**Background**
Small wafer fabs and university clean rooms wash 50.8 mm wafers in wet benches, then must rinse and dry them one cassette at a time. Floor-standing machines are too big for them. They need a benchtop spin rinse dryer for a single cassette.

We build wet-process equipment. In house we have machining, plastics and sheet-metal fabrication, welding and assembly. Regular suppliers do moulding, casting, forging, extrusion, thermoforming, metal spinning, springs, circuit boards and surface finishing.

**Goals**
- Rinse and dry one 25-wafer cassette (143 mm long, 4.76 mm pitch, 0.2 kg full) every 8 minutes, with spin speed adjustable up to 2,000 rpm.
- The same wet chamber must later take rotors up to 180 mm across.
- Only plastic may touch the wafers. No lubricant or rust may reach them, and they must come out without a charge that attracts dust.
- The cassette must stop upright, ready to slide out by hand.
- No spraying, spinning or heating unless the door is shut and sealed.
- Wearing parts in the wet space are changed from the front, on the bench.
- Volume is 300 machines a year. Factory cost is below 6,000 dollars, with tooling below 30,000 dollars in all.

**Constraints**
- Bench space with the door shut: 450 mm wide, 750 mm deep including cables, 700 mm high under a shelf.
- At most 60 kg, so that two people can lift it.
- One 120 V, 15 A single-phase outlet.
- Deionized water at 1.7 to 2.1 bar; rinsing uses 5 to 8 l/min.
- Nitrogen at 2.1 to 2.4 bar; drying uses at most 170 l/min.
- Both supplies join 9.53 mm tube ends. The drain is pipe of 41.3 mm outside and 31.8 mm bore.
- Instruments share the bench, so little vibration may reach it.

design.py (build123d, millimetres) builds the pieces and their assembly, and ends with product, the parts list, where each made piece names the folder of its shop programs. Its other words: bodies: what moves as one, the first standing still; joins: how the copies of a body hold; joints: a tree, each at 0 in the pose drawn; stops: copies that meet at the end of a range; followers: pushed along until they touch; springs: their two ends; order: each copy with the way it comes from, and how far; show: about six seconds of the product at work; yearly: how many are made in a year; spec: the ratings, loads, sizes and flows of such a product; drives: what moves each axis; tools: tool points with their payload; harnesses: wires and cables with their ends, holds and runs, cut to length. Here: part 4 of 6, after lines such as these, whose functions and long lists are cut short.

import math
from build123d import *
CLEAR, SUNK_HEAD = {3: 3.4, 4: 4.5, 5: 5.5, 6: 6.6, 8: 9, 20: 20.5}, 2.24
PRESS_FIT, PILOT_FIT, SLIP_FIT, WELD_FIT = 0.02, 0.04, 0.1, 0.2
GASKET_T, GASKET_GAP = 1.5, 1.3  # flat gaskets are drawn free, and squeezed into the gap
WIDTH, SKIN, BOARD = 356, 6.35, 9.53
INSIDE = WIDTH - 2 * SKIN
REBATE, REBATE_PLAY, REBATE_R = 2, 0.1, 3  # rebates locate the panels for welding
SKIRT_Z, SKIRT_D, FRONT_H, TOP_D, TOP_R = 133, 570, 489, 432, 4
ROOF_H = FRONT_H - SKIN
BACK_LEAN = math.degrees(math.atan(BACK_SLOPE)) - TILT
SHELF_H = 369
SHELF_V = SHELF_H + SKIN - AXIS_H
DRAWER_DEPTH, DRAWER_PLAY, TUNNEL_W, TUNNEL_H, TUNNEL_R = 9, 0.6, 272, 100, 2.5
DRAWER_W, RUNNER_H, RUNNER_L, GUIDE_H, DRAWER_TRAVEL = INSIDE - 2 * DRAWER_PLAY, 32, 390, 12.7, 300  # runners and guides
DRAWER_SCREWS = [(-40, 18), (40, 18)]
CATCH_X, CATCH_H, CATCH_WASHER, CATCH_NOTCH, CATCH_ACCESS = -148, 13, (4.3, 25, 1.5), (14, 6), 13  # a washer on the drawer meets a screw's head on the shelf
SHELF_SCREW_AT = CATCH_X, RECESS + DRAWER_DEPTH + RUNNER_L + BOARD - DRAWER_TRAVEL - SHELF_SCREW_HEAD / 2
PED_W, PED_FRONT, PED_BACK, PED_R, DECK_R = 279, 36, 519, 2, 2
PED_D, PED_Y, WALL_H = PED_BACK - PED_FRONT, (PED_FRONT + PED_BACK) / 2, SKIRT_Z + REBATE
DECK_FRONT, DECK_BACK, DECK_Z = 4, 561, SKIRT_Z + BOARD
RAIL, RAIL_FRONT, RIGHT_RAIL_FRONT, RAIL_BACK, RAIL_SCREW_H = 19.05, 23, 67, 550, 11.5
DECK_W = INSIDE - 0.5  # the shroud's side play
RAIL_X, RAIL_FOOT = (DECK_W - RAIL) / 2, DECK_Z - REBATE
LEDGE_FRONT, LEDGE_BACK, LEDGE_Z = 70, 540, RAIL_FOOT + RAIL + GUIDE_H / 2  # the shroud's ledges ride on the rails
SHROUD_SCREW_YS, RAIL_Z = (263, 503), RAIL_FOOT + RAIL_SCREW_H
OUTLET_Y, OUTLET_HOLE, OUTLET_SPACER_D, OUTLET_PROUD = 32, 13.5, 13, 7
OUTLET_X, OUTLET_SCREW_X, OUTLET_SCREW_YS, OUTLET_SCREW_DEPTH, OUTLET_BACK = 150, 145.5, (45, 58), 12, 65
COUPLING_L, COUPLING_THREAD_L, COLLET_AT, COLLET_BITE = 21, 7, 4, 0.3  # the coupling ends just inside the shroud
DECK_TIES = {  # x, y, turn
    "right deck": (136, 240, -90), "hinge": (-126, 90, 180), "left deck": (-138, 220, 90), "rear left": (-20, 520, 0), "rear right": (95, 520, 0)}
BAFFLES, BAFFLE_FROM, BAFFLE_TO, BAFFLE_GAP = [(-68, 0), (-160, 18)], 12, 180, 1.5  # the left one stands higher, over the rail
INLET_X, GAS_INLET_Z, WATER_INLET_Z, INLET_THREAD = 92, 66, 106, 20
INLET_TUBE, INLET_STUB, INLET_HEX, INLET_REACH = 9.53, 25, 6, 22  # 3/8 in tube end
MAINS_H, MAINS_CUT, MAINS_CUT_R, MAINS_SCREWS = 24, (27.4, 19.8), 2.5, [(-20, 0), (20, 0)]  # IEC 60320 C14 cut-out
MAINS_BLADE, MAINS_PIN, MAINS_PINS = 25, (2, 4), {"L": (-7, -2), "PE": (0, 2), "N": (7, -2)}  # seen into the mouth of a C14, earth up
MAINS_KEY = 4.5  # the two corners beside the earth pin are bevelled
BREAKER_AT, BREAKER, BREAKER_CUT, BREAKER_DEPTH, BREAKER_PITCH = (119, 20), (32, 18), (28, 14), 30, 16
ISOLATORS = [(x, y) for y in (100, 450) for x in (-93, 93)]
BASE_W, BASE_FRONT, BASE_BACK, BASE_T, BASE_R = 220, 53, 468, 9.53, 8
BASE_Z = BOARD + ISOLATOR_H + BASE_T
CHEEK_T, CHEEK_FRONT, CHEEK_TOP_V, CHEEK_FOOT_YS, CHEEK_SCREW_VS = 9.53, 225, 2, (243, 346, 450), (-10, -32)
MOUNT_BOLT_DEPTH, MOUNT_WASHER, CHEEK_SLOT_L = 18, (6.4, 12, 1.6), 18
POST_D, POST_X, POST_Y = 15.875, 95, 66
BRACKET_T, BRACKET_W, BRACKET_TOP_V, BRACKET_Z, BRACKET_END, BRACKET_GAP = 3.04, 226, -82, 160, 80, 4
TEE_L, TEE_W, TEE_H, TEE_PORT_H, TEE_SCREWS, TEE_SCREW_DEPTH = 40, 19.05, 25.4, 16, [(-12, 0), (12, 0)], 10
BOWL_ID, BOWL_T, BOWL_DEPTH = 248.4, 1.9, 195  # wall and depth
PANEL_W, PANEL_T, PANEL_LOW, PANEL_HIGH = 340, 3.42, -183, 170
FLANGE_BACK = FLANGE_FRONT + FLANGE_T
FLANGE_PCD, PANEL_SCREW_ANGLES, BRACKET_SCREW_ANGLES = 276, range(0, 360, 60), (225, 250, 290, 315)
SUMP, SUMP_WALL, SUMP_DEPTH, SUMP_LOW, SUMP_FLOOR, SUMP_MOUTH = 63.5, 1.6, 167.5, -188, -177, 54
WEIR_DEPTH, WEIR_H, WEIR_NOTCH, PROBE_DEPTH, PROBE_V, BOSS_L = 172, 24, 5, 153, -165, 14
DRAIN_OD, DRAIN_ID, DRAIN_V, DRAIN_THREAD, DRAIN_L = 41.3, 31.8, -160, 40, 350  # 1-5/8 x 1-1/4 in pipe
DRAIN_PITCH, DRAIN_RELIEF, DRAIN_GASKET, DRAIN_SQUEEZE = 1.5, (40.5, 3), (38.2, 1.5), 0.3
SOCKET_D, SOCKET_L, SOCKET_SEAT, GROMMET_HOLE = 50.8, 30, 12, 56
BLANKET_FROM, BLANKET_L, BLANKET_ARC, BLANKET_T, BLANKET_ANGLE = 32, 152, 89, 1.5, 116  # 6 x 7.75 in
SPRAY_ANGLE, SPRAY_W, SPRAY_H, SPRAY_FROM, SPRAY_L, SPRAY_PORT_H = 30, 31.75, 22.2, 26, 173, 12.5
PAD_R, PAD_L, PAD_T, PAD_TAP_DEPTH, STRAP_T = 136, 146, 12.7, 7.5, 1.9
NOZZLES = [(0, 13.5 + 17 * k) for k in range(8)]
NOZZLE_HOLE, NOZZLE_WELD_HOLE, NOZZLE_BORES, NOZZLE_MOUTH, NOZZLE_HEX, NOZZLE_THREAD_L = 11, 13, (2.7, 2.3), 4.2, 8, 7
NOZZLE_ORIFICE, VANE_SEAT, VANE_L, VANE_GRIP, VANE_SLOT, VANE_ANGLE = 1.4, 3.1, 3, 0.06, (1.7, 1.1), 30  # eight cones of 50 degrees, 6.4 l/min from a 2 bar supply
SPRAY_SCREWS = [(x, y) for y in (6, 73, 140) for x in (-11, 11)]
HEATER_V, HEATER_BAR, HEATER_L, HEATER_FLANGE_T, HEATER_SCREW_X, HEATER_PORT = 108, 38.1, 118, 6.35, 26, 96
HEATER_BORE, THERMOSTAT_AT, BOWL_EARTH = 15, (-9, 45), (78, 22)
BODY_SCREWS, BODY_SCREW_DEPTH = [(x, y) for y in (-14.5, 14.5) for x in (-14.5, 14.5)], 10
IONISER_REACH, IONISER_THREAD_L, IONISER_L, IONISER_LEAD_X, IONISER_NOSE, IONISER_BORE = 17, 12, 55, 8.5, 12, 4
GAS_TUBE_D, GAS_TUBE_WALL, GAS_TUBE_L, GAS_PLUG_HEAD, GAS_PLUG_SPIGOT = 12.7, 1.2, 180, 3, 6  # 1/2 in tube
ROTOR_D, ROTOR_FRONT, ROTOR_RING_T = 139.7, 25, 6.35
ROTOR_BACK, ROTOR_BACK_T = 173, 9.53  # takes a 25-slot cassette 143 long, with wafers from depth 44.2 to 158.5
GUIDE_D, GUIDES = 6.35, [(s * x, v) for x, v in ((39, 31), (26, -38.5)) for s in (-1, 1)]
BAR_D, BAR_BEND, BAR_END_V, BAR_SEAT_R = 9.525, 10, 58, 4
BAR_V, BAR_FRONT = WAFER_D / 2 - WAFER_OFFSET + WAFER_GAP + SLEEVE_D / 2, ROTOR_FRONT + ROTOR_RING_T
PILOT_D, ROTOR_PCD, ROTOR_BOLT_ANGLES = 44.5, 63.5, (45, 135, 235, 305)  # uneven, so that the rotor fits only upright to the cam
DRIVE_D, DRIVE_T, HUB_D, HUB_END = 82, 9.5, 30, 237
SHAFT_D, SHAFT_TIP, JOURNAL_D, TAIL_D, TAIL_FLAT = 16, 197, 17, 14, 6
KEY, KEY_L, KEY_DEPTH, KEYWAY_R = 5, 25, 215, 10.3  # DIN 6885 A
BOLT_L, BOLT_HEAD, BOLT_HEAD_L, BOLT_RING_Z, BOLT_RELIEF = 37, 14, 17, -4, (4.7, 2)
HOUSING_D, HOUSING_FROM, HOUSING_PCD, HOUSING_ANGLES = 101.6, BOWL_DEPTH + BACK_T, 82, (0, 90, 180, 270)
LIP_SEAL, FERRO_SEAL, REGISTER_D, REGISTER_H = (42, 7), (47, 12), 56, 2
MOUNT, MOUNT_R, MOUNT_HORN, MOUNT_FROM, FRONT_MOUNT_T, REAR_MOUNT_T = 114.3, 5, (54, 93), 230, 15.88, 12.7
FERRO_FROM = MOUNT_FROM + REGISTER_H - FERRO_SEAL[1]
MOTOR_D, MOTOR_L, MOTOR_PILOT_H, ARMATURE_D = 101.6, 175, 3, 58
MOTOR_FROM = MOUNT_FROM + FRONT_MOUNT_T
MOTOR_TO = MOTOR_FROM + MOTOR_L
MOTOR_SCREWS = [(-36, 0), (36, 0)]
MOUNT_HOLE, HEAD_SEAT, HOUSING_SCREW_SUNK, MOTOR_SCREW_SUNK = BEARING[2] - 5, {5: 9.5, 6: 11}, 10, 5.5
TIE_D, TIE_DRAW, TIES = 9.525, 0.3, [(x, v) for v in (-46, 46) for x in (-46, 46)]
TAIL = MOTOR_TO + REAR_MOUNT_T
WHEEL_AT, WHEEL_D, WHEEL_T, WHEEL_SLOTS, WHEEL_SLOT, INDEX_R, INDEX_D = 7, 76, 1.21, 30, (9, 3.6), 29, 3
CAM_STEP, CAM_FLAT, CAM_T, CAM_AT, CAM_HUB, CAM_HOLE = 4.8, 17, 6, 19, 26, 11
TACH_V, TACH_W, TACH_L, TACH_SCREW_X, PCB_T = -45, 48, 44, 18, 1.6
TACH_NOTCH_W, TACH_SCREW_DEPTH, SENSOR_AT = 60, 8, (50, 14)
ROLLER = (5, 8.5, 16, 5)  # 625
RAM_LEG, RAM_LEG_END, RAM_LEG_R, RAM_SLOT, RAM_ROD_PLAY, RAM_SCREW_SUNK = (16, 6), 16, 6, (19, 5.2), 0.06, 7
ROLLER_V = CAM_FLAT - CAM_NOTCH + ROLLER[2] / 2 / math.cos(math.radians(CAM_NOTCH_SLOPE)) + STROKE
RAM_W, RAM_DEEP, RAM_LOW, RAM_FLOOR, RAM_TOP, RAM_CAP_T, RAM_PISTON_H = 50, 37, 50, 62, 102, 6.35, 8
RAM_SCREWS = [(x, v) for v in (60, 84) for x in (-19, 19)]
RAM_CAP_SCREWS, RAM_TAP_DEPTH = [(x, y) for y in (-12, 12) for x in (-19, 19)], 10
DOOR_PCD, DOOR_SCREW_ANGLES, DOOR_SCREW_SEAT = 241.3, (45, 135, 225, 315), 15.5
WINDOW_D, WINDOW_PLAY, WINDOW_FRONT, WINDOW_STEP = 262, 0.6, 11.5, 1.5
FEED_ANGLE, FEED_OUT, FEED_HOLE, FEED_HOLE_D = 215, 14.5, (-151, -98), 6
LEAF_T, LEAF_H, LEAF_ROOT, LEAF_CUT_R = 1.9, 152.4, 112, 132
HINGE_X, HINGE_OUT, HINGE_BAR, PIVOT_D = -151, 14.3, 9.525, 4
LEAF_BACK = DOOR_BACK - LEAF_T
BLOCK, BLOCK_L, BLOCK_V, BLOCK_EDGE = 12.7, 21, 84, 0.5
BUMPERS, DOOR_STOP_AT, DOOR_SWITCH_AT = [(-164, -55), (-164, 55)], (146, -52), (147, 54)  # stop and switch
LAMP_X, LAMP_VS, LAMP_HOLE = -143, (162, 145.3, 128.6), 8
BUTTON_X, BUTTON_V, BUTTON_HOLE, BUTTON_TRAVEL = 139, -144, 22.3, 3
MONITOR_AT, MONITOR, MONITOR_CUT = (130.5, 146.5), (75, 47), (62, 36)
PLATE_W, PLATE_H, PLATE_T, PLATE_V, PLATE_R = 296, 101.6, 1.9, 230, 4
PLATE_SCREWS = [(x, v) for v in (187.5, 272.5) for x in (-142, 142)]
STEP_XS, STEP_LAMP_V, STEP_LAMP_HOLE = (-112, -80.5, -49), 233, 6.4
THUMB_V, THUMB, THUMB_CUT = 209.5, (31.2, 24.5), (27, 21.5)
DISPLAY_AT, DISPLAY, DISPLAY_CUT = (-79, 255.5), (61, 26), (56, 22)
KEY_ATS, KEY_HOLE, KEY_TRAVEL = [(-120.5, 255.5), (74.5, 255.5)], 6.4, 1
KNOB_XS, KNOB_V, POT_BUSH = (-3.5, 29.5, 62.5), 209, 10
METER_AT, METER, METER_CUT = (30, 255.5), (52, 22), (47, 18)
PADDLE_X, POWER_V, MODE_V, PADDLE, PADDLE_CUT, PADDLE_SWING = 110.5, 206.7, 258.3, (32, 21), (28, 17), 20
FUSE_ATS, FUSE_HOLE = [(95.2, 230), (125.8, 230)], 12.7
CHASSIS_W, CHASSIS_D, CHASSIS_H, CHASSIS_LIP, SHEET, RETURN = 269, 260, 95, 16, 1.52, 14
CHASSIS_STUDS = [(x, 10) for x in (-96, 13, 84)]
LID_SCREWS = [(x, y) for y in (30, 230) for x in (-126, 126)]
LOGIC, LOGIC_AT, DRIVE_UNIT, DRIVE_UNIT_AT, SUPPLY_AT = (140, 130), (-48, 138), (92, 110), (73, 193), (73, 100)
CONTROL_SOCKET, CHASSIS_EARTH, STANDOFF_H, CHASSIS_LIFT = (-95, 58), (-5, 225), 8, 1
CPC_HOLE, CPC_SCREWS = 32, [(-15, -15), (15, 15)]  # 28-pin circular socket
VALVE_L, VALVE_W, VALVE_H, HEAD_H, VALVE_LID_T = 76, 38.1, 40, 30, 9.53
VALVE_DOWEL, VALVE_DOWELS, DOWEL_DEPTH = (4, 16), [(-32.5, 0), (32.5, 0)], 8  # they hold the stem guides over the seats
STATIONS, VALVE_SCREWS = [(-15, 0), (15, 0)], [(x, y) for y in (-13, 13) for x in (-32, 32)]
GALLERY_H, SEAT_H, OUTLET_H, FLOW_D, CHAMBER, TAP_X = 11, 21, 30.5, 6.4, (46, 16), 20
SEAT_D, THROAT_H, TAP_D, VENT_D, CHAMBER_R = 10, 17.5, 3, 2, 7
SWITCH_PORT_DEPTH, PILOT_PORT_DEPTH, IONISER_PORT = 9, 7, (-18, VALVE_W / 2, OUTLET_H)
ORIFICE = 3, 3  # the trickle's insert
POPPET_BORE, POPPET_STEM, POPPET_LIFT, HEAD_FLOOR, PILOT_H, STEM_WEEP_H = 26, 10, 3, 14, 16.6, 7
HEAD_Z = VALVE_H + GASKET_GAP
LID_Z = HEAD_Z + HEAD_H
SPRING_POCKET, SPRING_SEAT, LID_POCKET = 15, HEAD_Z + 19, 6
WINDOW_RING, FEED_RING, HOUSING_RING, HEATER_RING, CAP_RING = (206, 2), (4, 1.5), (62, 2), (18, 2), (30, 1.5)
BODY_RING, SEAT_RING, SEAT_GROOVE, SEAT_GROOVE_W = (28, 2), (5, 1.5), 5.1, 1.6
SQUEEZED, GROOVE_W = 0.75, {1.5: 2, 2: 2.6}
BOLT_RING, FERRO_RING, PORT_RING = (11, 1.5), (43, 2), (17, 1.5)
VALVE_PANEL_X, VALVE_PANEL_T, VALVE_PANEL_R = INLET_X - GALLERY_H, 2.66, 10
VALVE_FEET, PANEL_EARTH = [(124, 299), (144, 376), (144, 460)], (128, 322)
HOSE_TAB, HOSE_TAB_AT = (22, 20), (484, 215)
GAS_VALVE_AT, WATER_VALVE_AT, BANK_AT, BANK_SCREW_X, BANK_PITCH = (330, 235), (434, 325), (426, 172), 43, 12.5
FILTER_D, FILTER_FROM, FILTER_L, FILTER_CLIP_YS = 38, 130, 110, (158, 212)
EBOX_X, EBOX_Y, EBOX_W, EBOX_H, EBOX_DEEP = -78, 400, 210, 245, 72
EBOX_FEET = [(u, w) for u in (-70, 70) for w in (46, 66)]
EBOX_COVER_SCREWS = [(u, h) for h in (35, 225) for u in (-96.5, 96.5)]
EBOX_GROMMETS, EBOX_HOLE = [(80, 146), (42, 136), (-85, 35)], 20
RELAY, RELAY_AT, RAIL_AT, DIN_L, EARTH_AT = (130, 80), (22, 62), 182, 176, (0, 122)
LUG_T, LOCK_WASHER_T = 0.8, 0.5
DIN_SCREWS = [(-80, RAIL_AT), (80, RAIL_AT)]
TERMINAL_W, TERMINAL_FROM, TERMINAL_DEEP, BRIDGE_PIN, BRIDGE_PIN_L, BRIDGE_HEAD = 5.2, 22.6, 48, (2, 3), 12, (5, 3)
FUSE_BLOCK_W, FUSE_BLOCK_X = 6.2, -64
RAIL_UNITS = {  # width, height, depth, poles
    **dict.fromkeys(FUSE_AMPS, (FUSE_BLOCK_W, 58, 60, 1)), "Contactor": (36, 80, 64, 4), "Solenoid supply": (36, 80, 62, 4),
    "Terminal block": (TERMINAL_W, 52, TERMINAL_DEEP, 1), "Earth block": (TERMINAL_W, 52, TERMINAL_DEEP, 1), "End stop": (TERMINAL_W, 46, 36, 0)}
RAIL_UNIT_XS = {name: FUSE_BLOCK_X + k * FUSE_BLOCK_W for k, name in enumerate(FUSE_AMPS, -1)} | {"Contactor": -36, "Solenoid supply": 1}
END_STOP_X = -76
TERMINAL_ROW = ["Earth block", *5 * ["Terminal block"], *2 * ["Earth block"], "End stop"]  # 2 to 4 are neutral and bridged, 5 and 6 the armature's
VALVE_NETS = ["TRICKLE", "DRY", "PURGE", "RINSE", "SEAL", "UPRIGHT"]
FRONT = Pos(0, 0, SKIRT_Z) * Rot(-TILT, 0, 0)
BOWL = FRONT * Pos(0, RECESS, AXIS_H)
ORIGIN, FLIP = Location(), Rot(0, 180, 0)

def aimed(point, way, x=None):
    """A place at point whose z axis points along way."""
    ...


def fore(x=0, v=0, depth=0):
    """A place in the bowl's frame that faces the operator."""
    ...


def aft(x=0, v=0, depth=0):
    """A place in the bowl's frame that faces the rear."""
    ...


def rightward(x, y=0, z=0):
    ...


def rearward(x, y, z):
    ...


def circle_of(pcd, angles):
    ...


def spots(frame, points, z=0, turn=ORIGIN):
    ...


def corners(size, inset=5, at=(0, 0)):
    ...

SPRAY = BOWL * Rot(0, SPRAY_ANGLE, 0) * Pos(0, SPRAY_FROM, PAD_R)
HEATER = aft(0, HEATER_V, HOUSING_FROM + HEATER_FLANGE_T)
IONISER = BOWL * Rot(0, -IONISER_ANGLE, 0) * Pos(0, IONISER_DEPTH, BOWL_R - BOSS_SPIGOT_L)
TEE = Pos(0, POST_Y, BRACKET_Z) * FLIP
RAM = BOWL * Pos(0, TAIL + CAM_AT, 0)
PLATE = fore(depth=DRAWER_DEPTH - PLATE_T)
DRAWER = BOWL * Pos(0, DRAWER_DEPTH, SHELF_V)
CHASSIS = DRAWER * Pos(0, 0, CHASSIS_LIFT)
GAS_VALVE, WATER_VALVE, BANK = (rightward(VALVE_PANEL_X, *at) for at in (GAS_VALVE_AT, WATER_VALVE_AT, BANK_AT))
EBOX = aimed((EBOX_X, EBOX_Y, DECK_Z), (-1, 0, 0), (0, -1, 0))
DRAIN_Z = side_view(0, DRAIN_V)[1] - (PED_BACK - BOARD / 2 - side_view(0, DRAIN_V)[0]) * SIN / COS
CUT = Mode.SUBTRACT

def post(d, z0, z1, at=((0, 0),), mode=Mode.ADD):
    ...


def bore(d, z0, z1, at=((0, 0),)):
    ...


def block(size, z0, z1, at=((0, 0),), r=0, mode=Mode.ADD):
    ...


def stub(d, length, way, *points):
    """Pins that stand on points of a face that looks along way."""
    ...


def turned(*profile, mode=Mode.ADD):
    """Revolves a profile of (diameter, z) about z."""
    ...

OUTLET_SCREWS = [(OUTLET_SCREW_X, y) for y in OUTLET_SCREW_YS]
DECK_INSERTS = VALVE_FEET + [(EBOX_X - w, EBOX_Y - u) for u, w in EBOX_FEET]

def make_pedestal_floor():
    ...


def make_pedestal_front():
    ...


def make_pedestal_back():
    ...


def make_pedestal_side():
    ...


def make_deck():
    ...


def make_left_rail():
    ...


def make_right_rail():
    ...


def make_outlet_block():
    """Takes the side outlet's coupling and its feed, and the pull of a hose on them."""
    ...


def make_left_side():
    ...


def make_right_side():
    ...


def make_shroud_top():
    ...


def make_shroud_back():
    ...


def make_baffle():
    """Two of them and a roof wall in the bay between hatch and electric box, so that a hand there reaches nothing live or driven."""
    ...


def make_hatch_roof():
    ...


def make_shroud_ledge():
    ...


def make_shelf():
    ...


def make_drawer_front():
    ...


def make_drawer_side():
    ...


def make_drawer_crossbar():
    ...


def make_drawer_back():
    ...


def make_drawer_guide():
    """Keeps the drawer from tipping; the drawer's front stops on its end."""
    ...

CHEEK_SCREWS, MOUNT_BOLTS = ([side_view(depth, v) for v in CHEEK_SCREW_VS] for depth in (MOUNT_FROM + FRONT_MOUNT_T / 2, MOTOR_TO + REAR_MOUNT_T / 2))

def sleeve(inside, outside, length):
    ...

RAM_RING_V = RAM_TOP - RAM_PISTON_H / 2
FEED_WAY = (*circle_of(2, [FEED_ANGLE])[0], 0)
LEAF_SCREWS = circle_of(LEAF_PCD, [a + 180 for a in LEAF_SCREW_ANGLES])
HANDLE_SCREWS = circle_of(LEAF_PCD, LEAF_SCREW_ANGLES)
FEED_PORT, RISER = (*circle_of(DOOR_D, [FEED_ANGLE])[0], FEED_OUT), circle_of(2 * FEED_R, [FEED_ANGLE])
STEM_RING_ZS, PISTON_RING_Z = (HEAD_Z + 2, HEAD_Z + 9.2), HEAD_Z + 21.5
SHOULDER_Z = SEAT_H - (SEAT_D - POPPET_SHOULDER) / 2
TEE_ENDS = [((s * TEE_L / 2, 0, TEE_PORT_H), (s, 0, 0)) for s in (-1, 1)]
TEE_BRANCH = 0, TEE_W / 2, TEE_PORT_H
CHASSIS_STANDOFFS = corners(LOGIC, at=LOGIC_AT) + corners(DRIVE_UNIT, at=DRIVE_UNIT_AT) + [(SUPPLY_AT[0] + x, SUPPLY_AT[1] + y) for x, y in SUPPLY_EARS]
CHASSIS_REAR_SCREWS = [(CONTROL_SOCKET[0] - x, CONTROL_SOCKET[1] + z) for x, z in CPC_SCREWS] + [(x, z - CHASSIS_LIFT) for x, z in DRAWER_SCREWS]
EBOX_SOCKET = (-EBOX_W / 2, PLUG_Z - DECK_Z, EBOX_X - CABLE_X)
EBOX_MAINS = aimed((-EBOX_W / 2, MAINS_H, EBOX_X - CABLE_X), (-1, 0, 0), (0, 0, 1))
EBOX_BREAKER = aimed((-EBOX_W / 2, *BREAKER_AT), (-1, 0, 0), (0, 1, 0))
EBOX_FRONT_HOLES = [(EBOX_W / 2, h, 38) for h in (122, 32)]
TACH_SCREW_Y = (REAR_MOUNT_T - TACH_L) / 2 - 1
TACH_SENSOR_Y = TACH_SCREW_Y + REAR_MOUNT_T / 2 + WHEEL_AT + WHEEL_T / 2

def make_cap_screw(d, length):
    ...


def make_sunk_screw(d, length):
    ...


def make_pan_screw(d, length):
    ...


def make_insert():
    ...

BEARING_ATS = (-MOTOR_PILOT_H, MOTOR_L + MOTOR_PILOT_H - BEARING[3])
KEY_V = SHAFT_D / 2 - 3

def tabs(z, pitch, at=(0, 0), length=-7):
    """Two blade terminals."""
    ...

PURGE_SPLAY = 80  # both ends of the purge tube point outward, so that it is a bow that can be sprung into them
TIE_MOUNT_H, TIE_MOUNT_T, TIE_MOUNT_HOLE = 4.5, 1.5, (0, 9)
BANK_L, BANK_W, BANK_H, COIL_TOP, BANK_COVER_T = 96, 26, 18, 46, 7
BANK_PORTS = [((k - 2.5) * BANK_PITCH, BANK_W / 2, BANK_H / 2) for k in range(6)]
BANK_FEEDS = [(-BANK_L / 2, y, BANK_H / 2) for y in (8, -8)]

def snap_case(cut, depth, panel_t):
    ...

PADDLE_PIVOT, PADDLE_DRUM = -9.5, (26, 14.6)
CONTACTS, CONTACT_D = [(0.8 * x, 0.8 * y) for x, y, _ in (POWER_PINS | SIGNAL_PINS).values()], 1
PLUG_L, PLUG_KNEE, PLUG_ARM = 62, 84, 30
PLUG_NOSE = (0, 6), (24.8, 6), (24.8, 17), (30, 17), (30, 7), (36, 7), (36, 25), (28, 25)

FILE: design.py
def make_angled_plug():
    with BuildPart() as plug:
        turned(*PLUG_NOSE, (28, PLUG_KNEE + 10), (22, PLUG_KNEE + 13), (0, PLUG_KNEE + 13))
        stub(17, PLUG_ARM, (-1, 0, 0), (0, 0, PLUG_KNEE))
        post(CONTACT_D, -1, 6, CONTACTS)
    return plug.part


def mains_nose(size, z0, z1, mode=Mode.ADD):
    """The keyed outline of an IEC 60320 C13 or C14."""
    with BuildSketch(Plane.XY.offset(z0), mode=Mode.PRIVATE) as outline:
        Rectangle(*size)
        chamfer(outline.vertices().group_by(Axis.Y)[-1], MAINS_KEY)
        fillet(outline.vertices().group_by(Axis.Y)[0], 3)
    extrude(outline.sketch, z1 - z0, mode=mode)


def make_mains_inlet():
    with BuildPart() as inlet:
        block((49, 23), 0, 3, r=6)
        block((MAINS_CUT[0] - 0.4, MAINS_CUT[1] - 0.4), -17, 0, r=3)
        mains_nose((24.5, 16.5), -14, 3, CUT)
        block(MAINS_PIN, -MAINS_BLADE, 0, MAINS_PINS.values())
        bore(CLEAR[3], 0, 3, MAINS_SCREWS)
    return inlet.part


MAINS_PLUG_L = 58


def make_mains_plug():
    """IEC 60320 C13; its contacts grip the inlet's pins."""
    with BuildPart() as plug:
        mains_nose((23.5, 15.5), -13.5, 3)
        block((MAINS_PIN[0] - 2 * PRESS_FIT, MAINS_PIN[1]), -13.5, 1, MAINS_PINS.values(), mode=CUT)
        for z, size in ((3, (31, 22)), (38, (24, 17))):
            with BuildSketch(Plane.XY.offset(z)):
                RectangleRounded(*size, 4)
        loft()
        turned((0, 38), (15, 38), (11.5, MAINS_PLUG_L), (0, MAINS_PLUG_L))
    return plug.part


def make_din_rail():
    """EN 60715, 35 x 7.5."""
    with BuildPart() as rail:
        block((DIN_L, 27), 0, 7.5)
        block((DIN_L, 35), 6.5, 7.5)
        block((DIN_L, 25), 1, 7.5, mode=CUT)
        bore(CLEAR[4], 0, 1, [(x, 0) for x, _ in DIN_SCREWS])
    return rail.part


def make_rail_unit(width, height, depth, poles):
    """A device that snaps onto the rail, with a row of screw terminals on each shoulder."""
    with BuildPart() as unit:
        block((width, height), 5, depth - 14)
        block((width, height - 34), depth - 14, depth)
        block((width, 34), 5, 6.5, mode=CUT)
        block((width, 35.1), 6.5, 7.5, mode=CUT)
        for k in range(poles):
            bore(3.6, depth - 20, depth, [(width * ((k + 0.5) / poles - 0.5), s * (height / 2 - 8)) for s in (-1, 1)])
    return unit.part


def make_breaker():
    """Snaps into the electric box's rear wall; its rocker is drawn on."""
    with BuildPart() as breaker:
        block(BREAKER, 0, 2.5, r=1.5)
        with BuildSketch(Plane.XZ):
            Polygon((-11, 2.5), (11, 2.5), (0, 3.5), (-10, 7.5), align=None)
        extrude(amount=5.5, both=True)
        snap_case(BREAKER_CUT, BREAKER_DEPTH, SHEET)
        tabs(-BREAKER_DEPTH, BREAKER_PITCH)
    return breaker.part


def make_terminal_block(kind="Terminal block"):
    depth = RAIL_UNITS[kind][2]
    with BuildPart() as terminal:
        add(make_rail_unit(*RAIL_UNITS[kind]))
        block((BRIDGE_PIN[0] - 2 * PRESS_FIT, BRIDGE_PIN[1]), depth - BRIDGE_PIN_L - 1, depth, mode=CUT)
    return terminal.part


def make_bridge(pitch):
    with BuildPart() as bridge:
        block((3 * pitch - 1, BRIDGE_HEAD[0]), 0, BRIDGE_HEAD[1])
        block(BRIDGE_PIN, -BRIDGE_PIN_L, 0, [(k * pitch, 0) for k in (-1, 0, 1)])
    return bridge.part


# ---------------------------------------------------------------- where the copies stand


def sideways(x, points):
    """Places on both sides of the machine that face outward."""
    return [aimed((s * x, y, z), (s, 0, 0)) for s in (-1, 1) for y, z in points]


def in_row(name):
    return [DIN * Pos(TERMINAL_FROM + k * TERMINAL_W, 0) for k, other in enumerate(TERMINAL_ROW) if other == name]


def on_valves(points, z, turn=Location()):
    return [place for valve in (GAS_VALVE, WATER_VALVE) for place in spots(valve, points, z, turn)]


FACE, MIDDLE = fore(), [(0, 0)]
ON_SUMP = BOWL * Pos(0, SUMP_DEPTH, 0)
DRAIN = aft(0, DRAIN_V, SUMP_DEPTH + SUMP / 2)
PROBE = BOWL * aimed((SUMP / 2, PROBE_DEPTH, PROBE_V), (1, 0, 0))
PORTS = [PROBE * Pos(0, 0, BOSS_L), IONISER * Pos(0, 0, BOSS_L), HEATER * Pos(0, 0, HEATER_L)]
HINGE = BOWL * Pos(HINGE_X, -HINGE_OUT, 0)
TACH = BOWL * Pos(0, MOTOR_TO + REAR_MOUNT_T / 2 - TACH_SCREW_Y, TACH_V - PCB_T)
MAINS = EBOX * EBOX_MAINS
SHROUD_BACK = Pos(0, SKIRT_D, SKIRT_Z) * Rot(90 + BACK_LEAN, 0, 0)
CATCH = DRAWER * rearward(CATCH_X, RUNNER_L + BOARD, CATCH_H)
INLETS = [rearward(INLET_X, PED_BACK, z) for z in (GAS_INLET_Z, WATER_INLET_Z)]
HEADS = [GAS_VALVE * Pos(0, 0, HEAD_Z), WATER_VALVE * Pos(0, 0, HEAD_Z) * Rot(0, 0, 180)]
BUTTONS = spots(FACE, [(-BUTTON_X, BUTTON_V), (BUTTON_X, BUTTON_V)])
KNOBS = spots(PLATE, [(x, KNOB_V) for x in KNOB_XS])
SWITCHES = spots(PLATE, [(PADDLE_X, POWER_V), (PADDLE_X, MODE_V)])
PADDLES = [at * Pos(0, 0, PADDLE_PIVOT) * Rot(0, swing, 0) for at, swing in zip(SWITCHES, (-PADDLE_SWING, 0))]
SOCKETS = [CHASSIS * rearward(CONTROL_SOCKET[0], CHASSIS_D, CONTROL_SOCKET[1]), EBOX * aimed(EBOX_SOCKET, (-1, 0, 0), (0, 0, 1))]
STUDS = [CHASSIS * rearward(x, 0, z) for x, z in CHASSIS_STUDS]
DIN = EBOX * Pos(0, RAIL_AT, SHEET)
ROLLER_AT = aft(0, ROLLER_V, TAIL + CAM_AT - ROLLER[3] / 2)
EARTHS = [EBOX * Pos(*EARTH_AT, SHEET), CHASSIS * Pos(*CHASSIS_EARTH, SHEET), aft(*BOWL_EARTH, HOUSING_FROM), Pos(*PANEL_EARTH, DECK_Z + VALVE_PANEL_T)]
TIE_MOUNTS = {name: Pos(x, y, DECK_Z) * Rot(0, 0, turn) for name, (x, y, turn) in DECK_TIES.items()}
TIE_PADS = {  # what each sticks to, and its place, with x along the wires
    "chassis": ("Controller chassis-1", CHASSIS * aimed((5, CHASSIS_D - SHEET, 64), (0, -1, 0), (1, 0, 0))),
    "supply top": ("Logic supply-1", CHASSIS * aimed((94, 114, STANDOFF_H + 28), (0, 0, 1), (0, -1, 0))),
    "box back": ("Electric box-1", EBOX * aimed((-56, 62, SHEET), (0, 0, 1), (0, 1, 0))),
    "box wall": ("Electric box-1", EBOX * aimed((SHEET - EBOX_W / 2, 160, 40), (1, 0, 0), (0, 1, 0))),
    "box roof": ("Electric box-1", EBOX * aimed((-15, EBOX_H - SHEET, 30), (0, -1, 0), (1, 0, 0))),
    "box floor": ("Electric box-1", EBOX * aimed((-32, SHEET, 50), (0, 1, 0), (-1, 0, 0))),
    "box front": ("Electric box-1", EBOX * aimed((EBOX_W / 2 - SHEET, 95, 22), (-1, 0, 0), (0, 1, 0))),
    "mount left": ("Front mount-1", BOWL * Pos(-38, MOUNT_FROM + FRONT_MOUNT_T / 2, MOUNT / 2)),
    "mount right": ("Front mount-1", BOWL * Pos(38, MOUNT_FROM + FRONT_MOUNT_T / 2, MOUNT / 2)),
    **{name: ("Bowl back-1", BOWL * aimed((x, HOUSING_FROM, v), (0, 1, 0), (-1, 0, rise))) for name, x, v, rise in (("bowl back", -55, 82, 0.4), ("bowl left", -86, 58, 2))},
    "bracket left": ("Bowl bracket-1", Pos(-60, 72, BRACKET_Z + BRACKET_T)),
    "bracket right": ("Bowl bracket-1", Pos(60, 72, BRACKET_Z + BRACKET_T)),
    **{name: ("Front panel-1", BOWL * aimed((x, PANEL_T, v), (0, 1, 0), (0, 0, 1)))
       for name, x, v in (("low left", -160, -62), ("high left", -160, 60), ("right", 160, -30))},
    **{name: ("Valve panel-1", aimed((VALVE_PANEL_X, y, z), (1, 0, 0), (0, run, 1)))
       for name, y, z, run in (("panel front", 400, 268, -0.2), ("panel rear", 466, 285, 0.3), ("panel tab", *HOSE_TAB_AT, 0))},
    "valve foot": ("Valve panel-1", Pos(134, 385, DECK_Z + VALVE_PANEL_T) * Rot(0, 0, -90)),
}
MOTOR_BEARINGS = [aft(depth=MOTOR_FROM + z) for z in BEARING_ATS]

PLACES = {
    "Pedestal floor": [ORIGIN],
    "Pedestal front": [Pos(0, PED_FRONT + BOARD, 0) * Rot(90, 0, 0)],
    "Pedestal back": [rearward(0, PED_BACK - BOARD, 0)],
    "Pedestal side": [aimed((s * (PED_W / 2 - BOARD), PED_Y, 0), (s, 0, 0), (0, s, 0)) for s in (-1, 1)],
    "Deck": [Pos(0, 0, SKIRT_Z)],
    "Deck insert": spots(ORIGIN, DECK_INSERTS, DECK_Z),
    "Left rail": [rightward(-DECK_W / 2, 0, RAIL_FOOT)],
    "Right rail": [rightward(DECK_W / 2 - RAIL, 0, RAIL_FOOT)],
    "Left side": [rightward(-WIDTH / 2, 0, SKIRT_Z)],
    "Right side": [rightward(INSIDE / 2, 0, SKIRT_Z)],
    "Shroud top": [FRONT * Pos(0, 0, ROOF_H)],
    "Shroud back": [SHROUD_BACK],
    "Baffle": [SHROUD_BACK * rightward(x - SKIN / 2, up) for x, up in BAFFLES],
    "Hatch roof": [SHROUD_BACK],
    "Shroud ledge": [rightward(x, 0, LEDGE_Z) for x in (-INSIDE / 2 - REBATE, INSIDE / 2 + REBATE - BOARD)],
    "Shelf": [FRONT * Pos(0, 0, SHELF_H)],
    "Shelf screw": [FRONT * Pos(*SHELF_SCREW_AT, SHELF_H + SKIN)],
    "Drawer front": [fore(0, SHELF_V, DRAWER_DEPTH + BOARD)],
    "Drawer side": [DRAWER * rightward(-DRAWER_W / 2), DRAWER * rightward(DRAWER_W / 2, 0, RUNNER_H) * Rot(180, 0, 0)],
    "Drawer crossbar": [DRAWER * rearward(0, CHASSIS_D, 0)],
    "Drawer back": [DRAWER * rearward(0, RUNNER_L, 0)],
    "Catch washer": [CATCH],
    "Catch screw": [CATCH * Pos(0, 0, CATCH_WASHER[2])],
    "Drawer guide": [DRAWER * rightward(x) for x in (-INSIDE / 2 - REBATE, INSIDE / 2 + REBATE - BOARD)],
    "Drawer screw": [DRAWER * rearward(x, CHASSIS_D + BOARD, z) for x, z in DRAWER_SCREWS],
    "Shroud screw": sideways(WIDTH / 2, [(y, RAIL_Z) for y in SHROUD_SCREW_YS]),
    "Outlet block": [rightward(OUTLET_X - RAIL, 0, DECK_Z)],
    "Outlet screw": spots(ORIGIN, OUTLET_SCREWS, SKIRT_Z, FLIP),
    "Outlet coupling": [rightward(OUTLET_X, OUTLET_Y, RAIL_Z)],
    "Outlet spacer": [rightward(OUTLET_X + COUPLING_L, OUTLET_Y, RAIL_Z)],
    "Gun outlet": [rightward(WIDTH / 2 + OUTLET_PROUD, OUTLET_Y, RAIL_Z)],
    "Outlet elbow": [aimed((OUTLET_X - RAIL, OUTLET_Y, RAIL_Z), (-1, 0, 0), (0, 1, 0))],
    "Inlet": INLETS,  # gas, water
    "Inlet nut": [at * Pos(0, 0, -BOARD) * FLIP for at in INLETS],
    "Mains inlet": [MAINS],
    "Mains screw": spots(MAINS, MAINS_SCREWS, 3),
    "Mains plug": [MAINS],
    "Drain grommet": [rearward(0, PED_BACK - BOARD, DRAIN_Z)],
    "Isolator": spots(ORIGIN, ISOLATORS, BOARD),
    "Floor screw": spots(ORIGIN, ISOLATORS, 0, FLIP),
    "Isolator screw": spots(ORIGIN, ISOLATORS, BASE_Z),
    "Base plate": [Pos(0, 0, BASE_Z - BASE_T)],
    "Cheek": [rightward(-MOUNT / 2 - CHEEK_T), rightward(MOUNT / 2)],
    "Cheek screw": sideways(MOUNT / 2 + CHEEK_T, CHEEK_SCREWS),
    "Mount washer": sideways(MOUNT / 2 + CHEEK_T, MOUNT_BOLTS),
    "Mount bolt": sideways(MOUNT / 2 + CHEEK_T + MOUNT_WASHER[2], MOUNT_BOLTS),
    "Base screw": spots(ORIGIN, [(s * (MOUNT + CHEEK_T) / 2, y) for s in (-1, 1) for y in CHEEK_FOOT_YS], BASE_Z - BASE_T, FLIP),
    "Support rod": spots(ORIGIN, [(-POST_X, POST_Y), (POST_X, POST_Y)], BASE_Z),
    "Rod foot screw": spots(ORIGIN, [(-POST_X, POST_Y), (POST_X, POST_Y)], BASE_Z - BASE_T, FLIP),
    "Rod head screw": spots(ORIGIN, [(-POST_X, POST_Y), (POST_X, POST_Y)], BRACKET_Z + BRACKET_T),
    "Bowl bracket": [aft(depth=FLANGE_BACK)],
    "Bracket screw": spots(aft(depth=FLANGE_BACK), circle_of(FLANGE_PCD, BRACKET_SCREW_ANGLES), BRACKET_T),
    "Bowl shell": [aft()],
    "Bowl ring": [aft()],
    "Bowl back": [aft(depth=BOWL_DEPTH)],
    "Spray pad": [SPRAY],
    "Drain box": [ON_SUMP],
    "Drain floor": [ON_SUMP * Pos(0, 0, SUMP_FLOOR - BOWL_T)],
    "Weir": [aft(0, SUMP_FLOOR, WEIR_DEPTH)],
    "Drain socket": [DRAIN],
    "Drain gasket": [DRAIN * Pos(0, 0, SOCKET_SEAT)],

    "Drain pipe": [DRAIN * Pos(0, 0, SOCKET_SEAT + DRAIN_GASKET[1] - DRAIN_SQUEEZE)],
    "Probe boss": [PROBE],
    "Ioniser boss": [IONISER],
    "Resistivity probe": PORTS[:1],
    "Port O-ring": [at * Pos(0, 0, SQUEEZED * PORT_RING[1] / 2) for at in PORTS],
    "Spray gasket": [SPRAY],
    "Spray manifold": [SPRAY * Pos(0, 0, GASKET_GAP)],
    "Nozzle": spots(SPRAY, NOZZLES, GASKET_GAP, FLIP),
    "Swirl vane": spots(SPRAY, NOZZLES, GASKET_GAP + NOZZLE_THREAD_L - VANE_L / 2),
    "Manifold strap": [SPRAY * Pos(0, 0, GASKET_GAP + SPRAY_H)],
    "Manifold screw": spots(SPRAY, SPRAY_SCREWS, GASKET_GAP + SPRAY_H + STRAP_T),
    "Heater flange": [HEATER * Pos(0, 0, -HEATER_FLANGE_T)],
    "Heater body": [HEATER],
    "Body O-ring": [HEATER * Pos(0, 0, -SQUEEZED * BODY_RING[1] / 2)],
    "Body screw": spots(HEATER, BODY_SCREWS, -HEATER_FLANGE_T, FLIP),
    "Heater core": [HEATER],
    "Standpipe": [HEATER],
    "Gas tube": [HEATER * Pos(0, 0, -GAS_TUBE_L)],
    "Gas tube plug": [HEATER * Pos(0, 0, -GAS_TUBE_L)],
    "Heater O-ring": [HEATER * Pos(0, 0, SQUEEZED * HEATER_RING[1] / 2 - HEATER_FLANGE_T)],
    "Heater screw": spots(HEATER, [(-HEATER_SCREW_X, 0), (HEATER_SCREW_X, 0)]),
    "Cartridge heater": PORTS[2:],
    "Thermostat": [HEATER * aimed((THERMOSTAT_AT[0], HEATER_BAR / 2, THERMOSTAT_AT[1]), (0, 1, 0), (1, 0, 0))],
    "Static eliminator": PORTS[1:2],
    "Ioniser elbow": [PORTS[1] * Pos(0, 0, IONISER_L) * Rot(0, 0, 75)],
    "Ioniser fitting": [GAS_VALVE * rearward(*IONISER_PORT)],
    "Left blanket": [aft(depth=BLANKET_FROM) * Rot(0, 0, 90 - BLANKET_ANGLE)],
    "Right blanket": [aft(depth=BLANKET_FROM) * Rot(0, 0, 90 + BLANKET_ANGLE)],
    "Heat break ring": [aft(depth=PANEL_T)],
    "Front panel": [FACE],
    "Panel screw": spots(FACE, circle_of(FLANGE_PCD, PANEL_SCREW_ANGLES)),
    "Rotor ring": [aft(depth=ROTOR_FRONT)],
    "Rotor back": [aft(depth=ROTOR_BACK)],
    "Guide rod": spots(aft(depth=ROTOR_FRONT), GUIDES),
    "Retaining bar": [aft(0, BAR_V, BAR_FRONT)],
    "Bar sleeve": [aft(0, BAR_V, BAR_FRONT + BAR_BEND)],
    "Rotor bolt": spots(fore(depth=ROTOR_BACK), circle_of(ROTOR_PCD, ROTOR_BOLT_ANGLES)),
    "Drive plate": [aft(depth=ROTOR_BACK)],
    "Drive screw": [fore(depth=ROTOR_BACK)],
    "Screw O-ring": [fore(depth=ROTOR_BACK - BOLT_RING_Z)],
    "Drive key": [aft(0, KEY_V, KEY_DEPTH)],
    "Shaft spacer": [aft(depth=HUB_END)],
    "Seal housing": [aft(depth=HOUSING_FROM)],
    "Housing O-ring": [aft(depth=HOUSING_FROM + SQUEEZED * HOUSING_RING[1] / 2)],
    "Bowl seal": [aft(depth=BOWL_DEPTH)],
    "Ferrofluid seal": [aft(depth=FERRO_FROM)],
    "Seal O-ring": [aft(depth=FERRO_FROM + FERRO_SEAL[1] / 2)],
    "Seal cap": [aft(depth=MOUNT_FROM + REGISTER_H)],
    "Wave spring": [fore(depth=MOTOR_FROM - MOTOR_PILOT_H)],
    "Housing screw": spots(aft(depth=MOTOR_FROM - HOUSING_SCREW_SUNK), circle_of(HOUSING_PCD, HOUSING_ANGLES)),
    "Front mount": [fore(depth=MOTOR_FROM)],
    "Rear mount": [aft(depth=MOTOR_TO)],
    "Motor rod": spots(aft(depth=MOTOR_FROM), TIES),
    "Front rod screw": spots(fore(depth=MOUNT_FROM), TIES),
    "Rear rod screw": spots(aft(depth=TAIL), TIES),
    "Motor screw": spots(aft(depth=TAIL - MOTOR_SCREW_SUNK), MOTOR_SCREWS),
    "Motor case": [aft(depth=MOTOR_FROM)],
    "Motor shaft": [aft(depth=MOTOR_FROM)],
    "Bearing inner ring": MOTOR_BEARINGS,
    "Bearing outer ring": MOTOR_BEARINGS,
    "Tail spacer": [aft(depth=MOTOR_TO + MOTOR_PILOT_H)],
    "Tachometer wheel": [aft(depth=TAIL + WHEEL_AT)],
    "Cam": [aft(depth=TAIL + WHEEL_AT + WHEEL_T)],
    "Cam set screw": [BOWL * Pos(0, TAIL + (WHEEL_AT + WHEEL_T + CAM_AT - CAM_T / 2) / 2, -TAIL_FLAT - 6) * FLIP],
    "Cam locknut": [aft(depth=TAIL + CAM_AT + CAM_T / 2)],
    "Tachometer board": [TACH],
    "Tachometer sensor": [TACH * Pos(0, TACH_SENSOR_Y, PCB_T)],
    "Tachometer screw": spots(TACH, [(s * TACH_SCREW_X, TACH_SCREW_Y) for s in (-1, 1)], 0, FLIP),
    "Upright sensor": [aft(depth=TAIL)],
    "Sensor screw": spots(aft(depth=TAIL), [SENSOR_AT], 3),
    "Positioner body": [RAM],
    "Positioner screw": [aft(x, v, TAIL + RAM_DEEP - RAM_SCREW_SUNK) for x, v in RAM_SCREWS],
    "Positioner cap": [RAM * Pos(0, 0, RAM_TOP)],
    "Cap O-ring": [RAM * Pos(0, 0, RAM_TOP + SQUEEZED * CAP_RING[1] / 2)],
    "Cap screw": spots(RAM, RAM_CAP_SCREWS, RAM_TOP + RAM_CAP_T),
    "Positioner piston": [RAM * Pos(0, 0, ROLLER_V)],
    "Piston O-ring": [RAM * Pos(0, 0, RAM_RING_V)],
    "Positioner spring": [RAM * Pos(0, 0, RAM_FLOOR)],
    "Roller pin": [aft(0, ROLLER_V, TAIL + CAM_AT - 5)],
    "Roller inner ring": [ROLLER_AT],
    "Roller outer ring": [ROLLER_AT],
    "Door ring": [FACE],
    "Window": [FACE],
    "Window O-ring": [FACE * Pos(0, 0, WINDOW_FRONT + SQUEEZED * WINDOW_RING[1] / 2)],
    "Feed O-ring": spots(FACE, RISER, WINDOW_FRONT - SQUEEZED * FEED_RING[1] / 2),
    "Door seal": [FACE],
    "Hose grommet": [aft(*FEED_HOLE)],
    "Door screw": spots(FACE, circle_of(DOOR_PCD, DOOR_SCREW_ANGLES), DOOR_SCREW_SEAT),
    "Door barb": [FACE * aimed(FEED_PORT, FEED_WAY)],
    "Hinge leaf": [FACE],
    "Hinge bar": [HINGE],
    "Handle": [FACE],
    "Leaf screw": spots(FACE, LEAF_SCREWS + HANDLE_SCREWS, LEAF_BACK, FLIP),
    "Upper hinge block": [fore(HINGE_X, BLOCK_V)],
    "Lower hinge block": [fore(HINGE_X, -BLOCK_V)],
    "Block screw": [aft(HINGE_X, s * BLOCK_V, PANEL_T) for s in (-1, 1)],
    "Pivot pin": [HINGE * Pos(0, 0, BLOCK_V + BLOCK / 2 - 24)],
    "Pivot screw": [HINGE * Pos(0, 0, -LEAF_H / 2 - 0.8)],
    "Pivot washer": [HINGE * Pos(0, 0, z) for z in (-LEAF_H / 2 - 0.8, BLOCK_V - BLOCK / 2 - 0.8)],
    "Jam nut": [HINGE * Pos(0, 0, -BLOCK_V - BLOCK / 2) * FLIP],
    "Hinge bumper": spots(FACE, BUMPERS),
    "Door stop": spots(FACE, [DOOR_STOP_AT], 0, FLIP),
    "Door switch": [fore(*DOOR_SWITCH_AT)],
    "Switch plunger": [fore(*DOOR_SWITCH_AT)],
    "Heater lamp": [fore(LAMP_X, LAMP_VS[0])],
    "Power lamp": [fore(LAMP_X, LAMP_VS[1])],
    "Sealed lamp": [fore(LAMP_X, LAMP_VS[2])],
    "Start button": BUTTONS[:1],
    "Start cap": BUTTONS[:1],
    "Stop button": BUTTONS[1:],
    "Stop cap": BUTTONS[1:],
    "Button nut": [at * Pos(0, 0, -PANEL_T) * FLIP for at in BUTTONS],
    "Resistivity monitor": [fore(*MONITOR_AT)],
    "Monitor lens": [fore(*MONITOR_AT)],
    "Valve panel": [rightward(VALVE_PANEL_X)],
    "Gas valve body": [GAS_VALVE],
    "Water valve body": [WATER_VALVE],
    "Trickle orifice": spots(GAS_VALVE, STATIONS[1:], THROAT_H - ORIFICE[1]),
    "Valve gasket": on_valves(MIDDLE, VALVE_H),
    "Valve head": HEADS,
    "Valve dowel": on_valves(VALVE_DOWELS, HEAD_Z - VALVE_DOWEL[1] / 2),
    "Valve lid": on_valves(MIDDLE, LID_Z),
    "Poppet": on_valves(STATIONS, 0),
    "Seat O-ring": on_valves(STATIONS, SHOULDER_Z - SEAT_RING[1] / 2),
    "Stem O-ring": [place for z in STEM_RING_ZS for place in on_valves(STATIONS, z)],  # four on the process side, four on the pilot side
    "Poppet O-ring": on_valves(STATIONS, PISTON_RING_Z),
    "Valve spring": on_valves(STATIONS, SPRING_SEAT),
    "Valve bolt": on_valves(VALVE_SCREWS, LID_Z + VALVE_LID_T),
    "Valve nut": on_valves(VALVE_SCREWS, -VALVE_PANEL_T, FLIP),
    "Supply switch": [GAS_VALVE * aimed((-TAP_X, -VALVE_W / 2, GALLERY_H), (0, -1, 0), (1, 0, 0))],
    "Heater switch": [GAS_VALVE * aimed((0, -VALVE_W / 2, OUTLET_H), (0, -1, 0), (1, 0, 0))],
    "Seal tee": [TEE],
    "Tee screw": spots(TEE, TEE_SCREWS, -BRACKET_T, FLIP),
    "Seal switch": [TEE * aimed(TEE_BRANCH, (0, 1, 0), (0, 0, -1))],
    "Solenoid bank": [BANK],
    "Bank screw": spots(BANK, [(-BANK_SCREW_X, 0), (BANK_SCREW_X, 0)], BANK_H),
    "Bank nut": spots(BANK, [(-BANK_SCREW_X, 0), (BANK_SCREW_X, 0)], -VALVE_PANEL_T, FLIP),
    "Valve panel screw": spots(ORIGIN, VALVE_FEET, DECK_Z + VALVE_PANEL_T),
    "Gas filter": [rearward(INLET_X, FILTER_FROM, GAS_INLET_Z)],
    "Filter clip": [Pos(INLET_X, y, BASE_Z) for y in FILTER_CLIP_YS],
    "Clip screw": [Pos(INLET_X, y, BASE_Z + 3) for y in FILTER_CLIP_YS],
    "Tie mount": list(TIE_MOUNTS.values()),
    "Tie screw": [TIE_MOUNTS[name] * Pos(*TIE_MOUNT_HOLE, TIE_MOUNT_T) for name in DECK_TIES],
    "Tie pad": [place for _, place in TIE_PADS.values()],
    "Fitting": [  # gas inlet, filter, gas valve's outlet, heater, spray manifold
        INLETS[0] * Pos(0, 0, -INLET_REACH) * FLIP,
        rearward(INLET_X, FILTER_FROM + FILTER_L, GAS_INLET_Z),
        GAS_VALVE * rearward(0, VALVE_W / 2, OUTLET_H),
        HEATER * aimed((-HEATER_BAR / 2, 0, HEATER_PORT), (-1, 0, 0)),
        SPRAY * rearward(0, SPRAY_L, GASKET_GAP + SPRAY_PORT_H)],
    "Elbow": [  # filter, both ends of the gas valve, water inlet, water valve's inlet and outlet
        aimed((INLET_X, FILTER_FROM, GAS_INLET_Z), (0, -1, 0), (0, 0, 1)),
        *[GAS_VALVE * aimed((s * VALVE_L / 2, 0, GALLERY_H), (s, 0, 0), (0, s, 0)) * Rot(0, 0, turn) for s, turn in ((-1, 0), (1, PURGE_SPLAY))],
        aimed((INLET_X, PED_BACK - INLET_REACH, WATER_INLET_Z), (0, -1, 0), (0, 0, 1)),
        WATER_VALVE * aimed((VALVE_L / 2, 0, GALLERY_H), (1, 0, 0), (0, -1, 0)),
        WATER_VALVE * rearward(0, VALVE_W / 2, OUTLET_H)],
    "Check valve": [WATER_VALVE * aimed((-VALVE_L / 2, 0, GALLERY_H), (-1, 0, 0), (0, -1, 0)) * Rot(0, 0, PURGE_SPLAY)],
    "Seal fitting": [BANK * rearward(*BANK_PORTS[VALVE_NETS.index("SEAL")]), *[TEE * aimed(*port) for port in TEE_ENDS]],
    "Pilot fitting": [  # four poppets, five solenoids, the branch to the gun outlet
        *[head * rearward(x, VALVE_W / 2, PILOT_H) for head in HEADS for x, _ in STATIONS],
        *[BANK * rearward(*port) for port, net in zip(BANK_PORTS, VALVE_NETS) if net != "SEAL"],
        BANK * aimed(BANK_FEEDS[1], (-1, 0, 0))],
    "Pilot elbow": [  # gas valve, solenoid bank, positioner
        GAS_VALVE * aimed((TAP_X, -VALVE_W / 2, GALLERY_H), (0, -1, 0), (0, 0, 1)),
        BANK * aimed(BANK_FEEDS[0], (-1, 0, 0), (0, 0, 1)),
        RAM * Pos(0, 0, RAM_TOP + RAM_CAP_T)],
    "Controller plate": [PLATE],
    "Controller screw": spots(PLATE, PLATE_SCREWS),
    "Weld stud": STUDS,
    "Stud nut": [at * Pos(0, 0, SHEET) for at in STUDS],
    "Controller chassis": [CHASSIS],
    "Chassis nut": spots(CHASSIS, LID_SCREWS, CHASSIS_H - SHEET, FLIP) + [CHASSIS * rearward(x, CHASSIS_D - SHEET, z) * FLIP for x, z in CHASSIS_REAR_SCREWS],
    "Controller lid": [CHASSIS * Pos(0, 0, CHASSIS_H)],
    "Lid screw": spots(CHASSIS, LID_SCREWS, CHASSIS_H + SHEET),
    "Time display": spots(PLATE, [DISPLAY_AT]),
    "Step lamp": spots(PLATE, [(x, STEP_LAMP_V) for x in STEP_XS]),
    "Thumbwheel": spots(PLATE, [(x, THUMB_V) for x in STEP_XS]),
    "Push key": spots(PLATE, KEY_ATS),
    "Key cap": spots(PLATE, KEY_ATS),
    "Speed meter": spots(PLATE, [METER_AT]),
    "Meter glass": spots(PLATE, [METER_AT]),
    "Potentiometer": KNOBS,
    "Potentiometer shaft": KNOBS,
    "Potentiometer nut": KNOBS,
    "Knob": KNOBS,
    "Switch housing": SWITCHES,
    "Switch drum": PADDLES,
    "Switch paddle": PADDLES,
    "Fuse holder": spots(PLATE, FUSE_ATS),
    "Fuse nut": spots(PLATE, FUSE_ATS, -PLATE_T, FLIP),
    "Controller standoff": spots(CHASSIS, CHASSIS_STANDOFFS),
    "Logic board": spots(CHASSIS, [LOGIC_AT], STANDOFF_H),
    "Motor drive": spots(CHASSIS, [DRIVE_UNIT_AT], STANDOFF_H),
    "Logic supply": spots(CHASSIS, [SUPPLY_AT], STANDOFF_H),
    "Standoff screw": [CHASSIS * Pos(x, y, STANDOFF_H + grip) for (x, y), grip in zip(CHASSIS_STANDOFFS, 4 * [PCB_T] + 4 * [3] + 2 * [1.5])],
    "Control inlet": SOCKETS[:1],
    "Control socket": SOCKETS[1:],
    "Socket screw": [place for socket in SOCKETS for place in spots(socket, CPC_SCREWS, 3)],
    "Control plug": SOCKETS[:1],
    "Angled plug": SOCKETS[1:],
    "Electric box": [EBOX],
    "Box screw": [Pos(EBOX_X - w, EBOX_Y - u, DECK_Z + SHEET) for u, w in EBOX_FEET],
    "Electric cover": [EBOX * Pos(0, 0, EBOX_DEEP)],
    "Cover screw": spots(EBOX, EBOX_COVER_SCREWS, EBOX_DEEP + SHEET),
    "Relay standoff": spots(EBOX, corners(RELAY, at=RELAY_AT)),
    "Relay board": spots(EBOX, [RELAY_AT], STANDOFF_H),
    "Relay screw": spots(EBOX, corners(RELAY, at=RELAY_AT), STANDOFF_H + PCB_T),
    "Rail nut": spots(EBOX, DIN_SCREWS, 0, FLIP),
    "Box nut": spots(EBOX, EBOX_COVER_SCREWS, EBOX_DEEP - SHEET, FLIP) + spots(SOCKETS[1], CPC_SCREWS, -SHEET, FLIP) + spots(MAINS, MAINS_SCREWS, -SHEET, FLIP),
    "Breaker": [EBOX * EBOX_BREAKER],
    "DIN rail": [DIN],
    "Rail screw": spots(EBOX, DIN_SCREWS, SHEET + 1),
    **{name: [DIN * Pos(x, 0)] for name, x in RAIL_UNIT_XS.items()},
    "Live bridge": [DIN * Pos(FUSE_BLOCK_X, 0, RAIL_UNITS["Blanket fuse"][2])],
    "Terminal block": in_row("Terminal block"),
    "Neutral bridge": [in_row("Terminal block")[1] * Pos(0, 0, TERMINAL_DEEP)],
    "Earth block": in_row("Earth block"),
    "End stop": [DIN * Pos(END_STOP_X, 0), *in_row("End stop")],
    "Earth stud": [at * Pos(0, 0, -SHEET) for at in EARTHS[:2]],
    "Bowl earth stud": EARTHS[2:3],
    "Panel earth stud": EARTHS[3:],
    "Lock washer": [at * Pos(0, 0, LUG_T) for at in EARTHS],
    "Earth nut": [at * Pos(0, 0, LUG_T + LOCK_WASHER_T) for at in EARTHS],
    "Box grommet": [*spots(EBOX, EBOX_GROMMETS), *[EBOX * aimed(at, (-1, 0, 0)) for at in EBOX_FRONT_HOLES]],
}


def placed(name, piece):
    return [place * piece for place in PLACES[name]]


if __name__ == "__main__":
    assembly = Compound(children=[
        *placed("Pedestal floor", make_pedestal_floor()),  # Pedestal floor
        *placed("Pedestal front", make_pedestal_front()),  # Pedestal front
        *placed("Pedestal back", make_pedestal_back()),  # Pedestal back
        *placed("Pedestal side", make_pedestal_side()),  # Pedestal side
        *placed("Deck", make_deck()),  # Deck
        *placed("Deck insert", make_insert()),  # Deck insert
        *placed("Left rail", make_left_rail()),  # Left rail
        *placed("Right rail", make_right_rail()),  # Right rail
        *placed("Left side", make_left_side()),  # Left side
        *placed("Right side", make_right_side()),  # Right side
        *placed("Shroud top", make_shroud_top()),  # Shroud top
        *placed("Shroud back", make_shroud_back()),  # Shroud back
        *placed("Baffle", make_baffle()),  # Baffle
        *placed("Hatch roof", make_hatch_roof()),  # Hatch roof
        *placed("Shroud ledge", make_shroud_ledge()),  # Shroud ledge
        *placed("Shelf", make_shelf()),  # Shelf
        *placed("Shelf screw", make_cap_screw(5, 6)),  # Shelf screw
        *placed("Drawer front", make_drawer_front()),  # Drawer front
        *placed("Drawer side", make_drawer_side()),  # Drawer side
        *placed("Drawer crossbar", make_drawer_crossbar()),  # Drawer crossbar
        *placed("Drawer back", make_drawer_back()),  # Drawer back
        *placed("Catch washer", sleeve(*CATCH_WASHER)),  # Catch washer
        *placed("Catch screw", make_pan_screw(4, 10)),  # Catch screw
        *placed("Drawer guide", make_drawer_guide()),  # Drawer guide
        *placed("Drawer screw", make_pan_screw(3, 14)),  # Drawer screw
        *placed("Shroud screw", make_pan_screw(5, 20)),  # Shroud screw
        *placed("Outlet block", make_outlet_block()),  # Outlet block
        *placed("Outlet screw", make_sunk_screw(4, 16)),  # Outlet screw
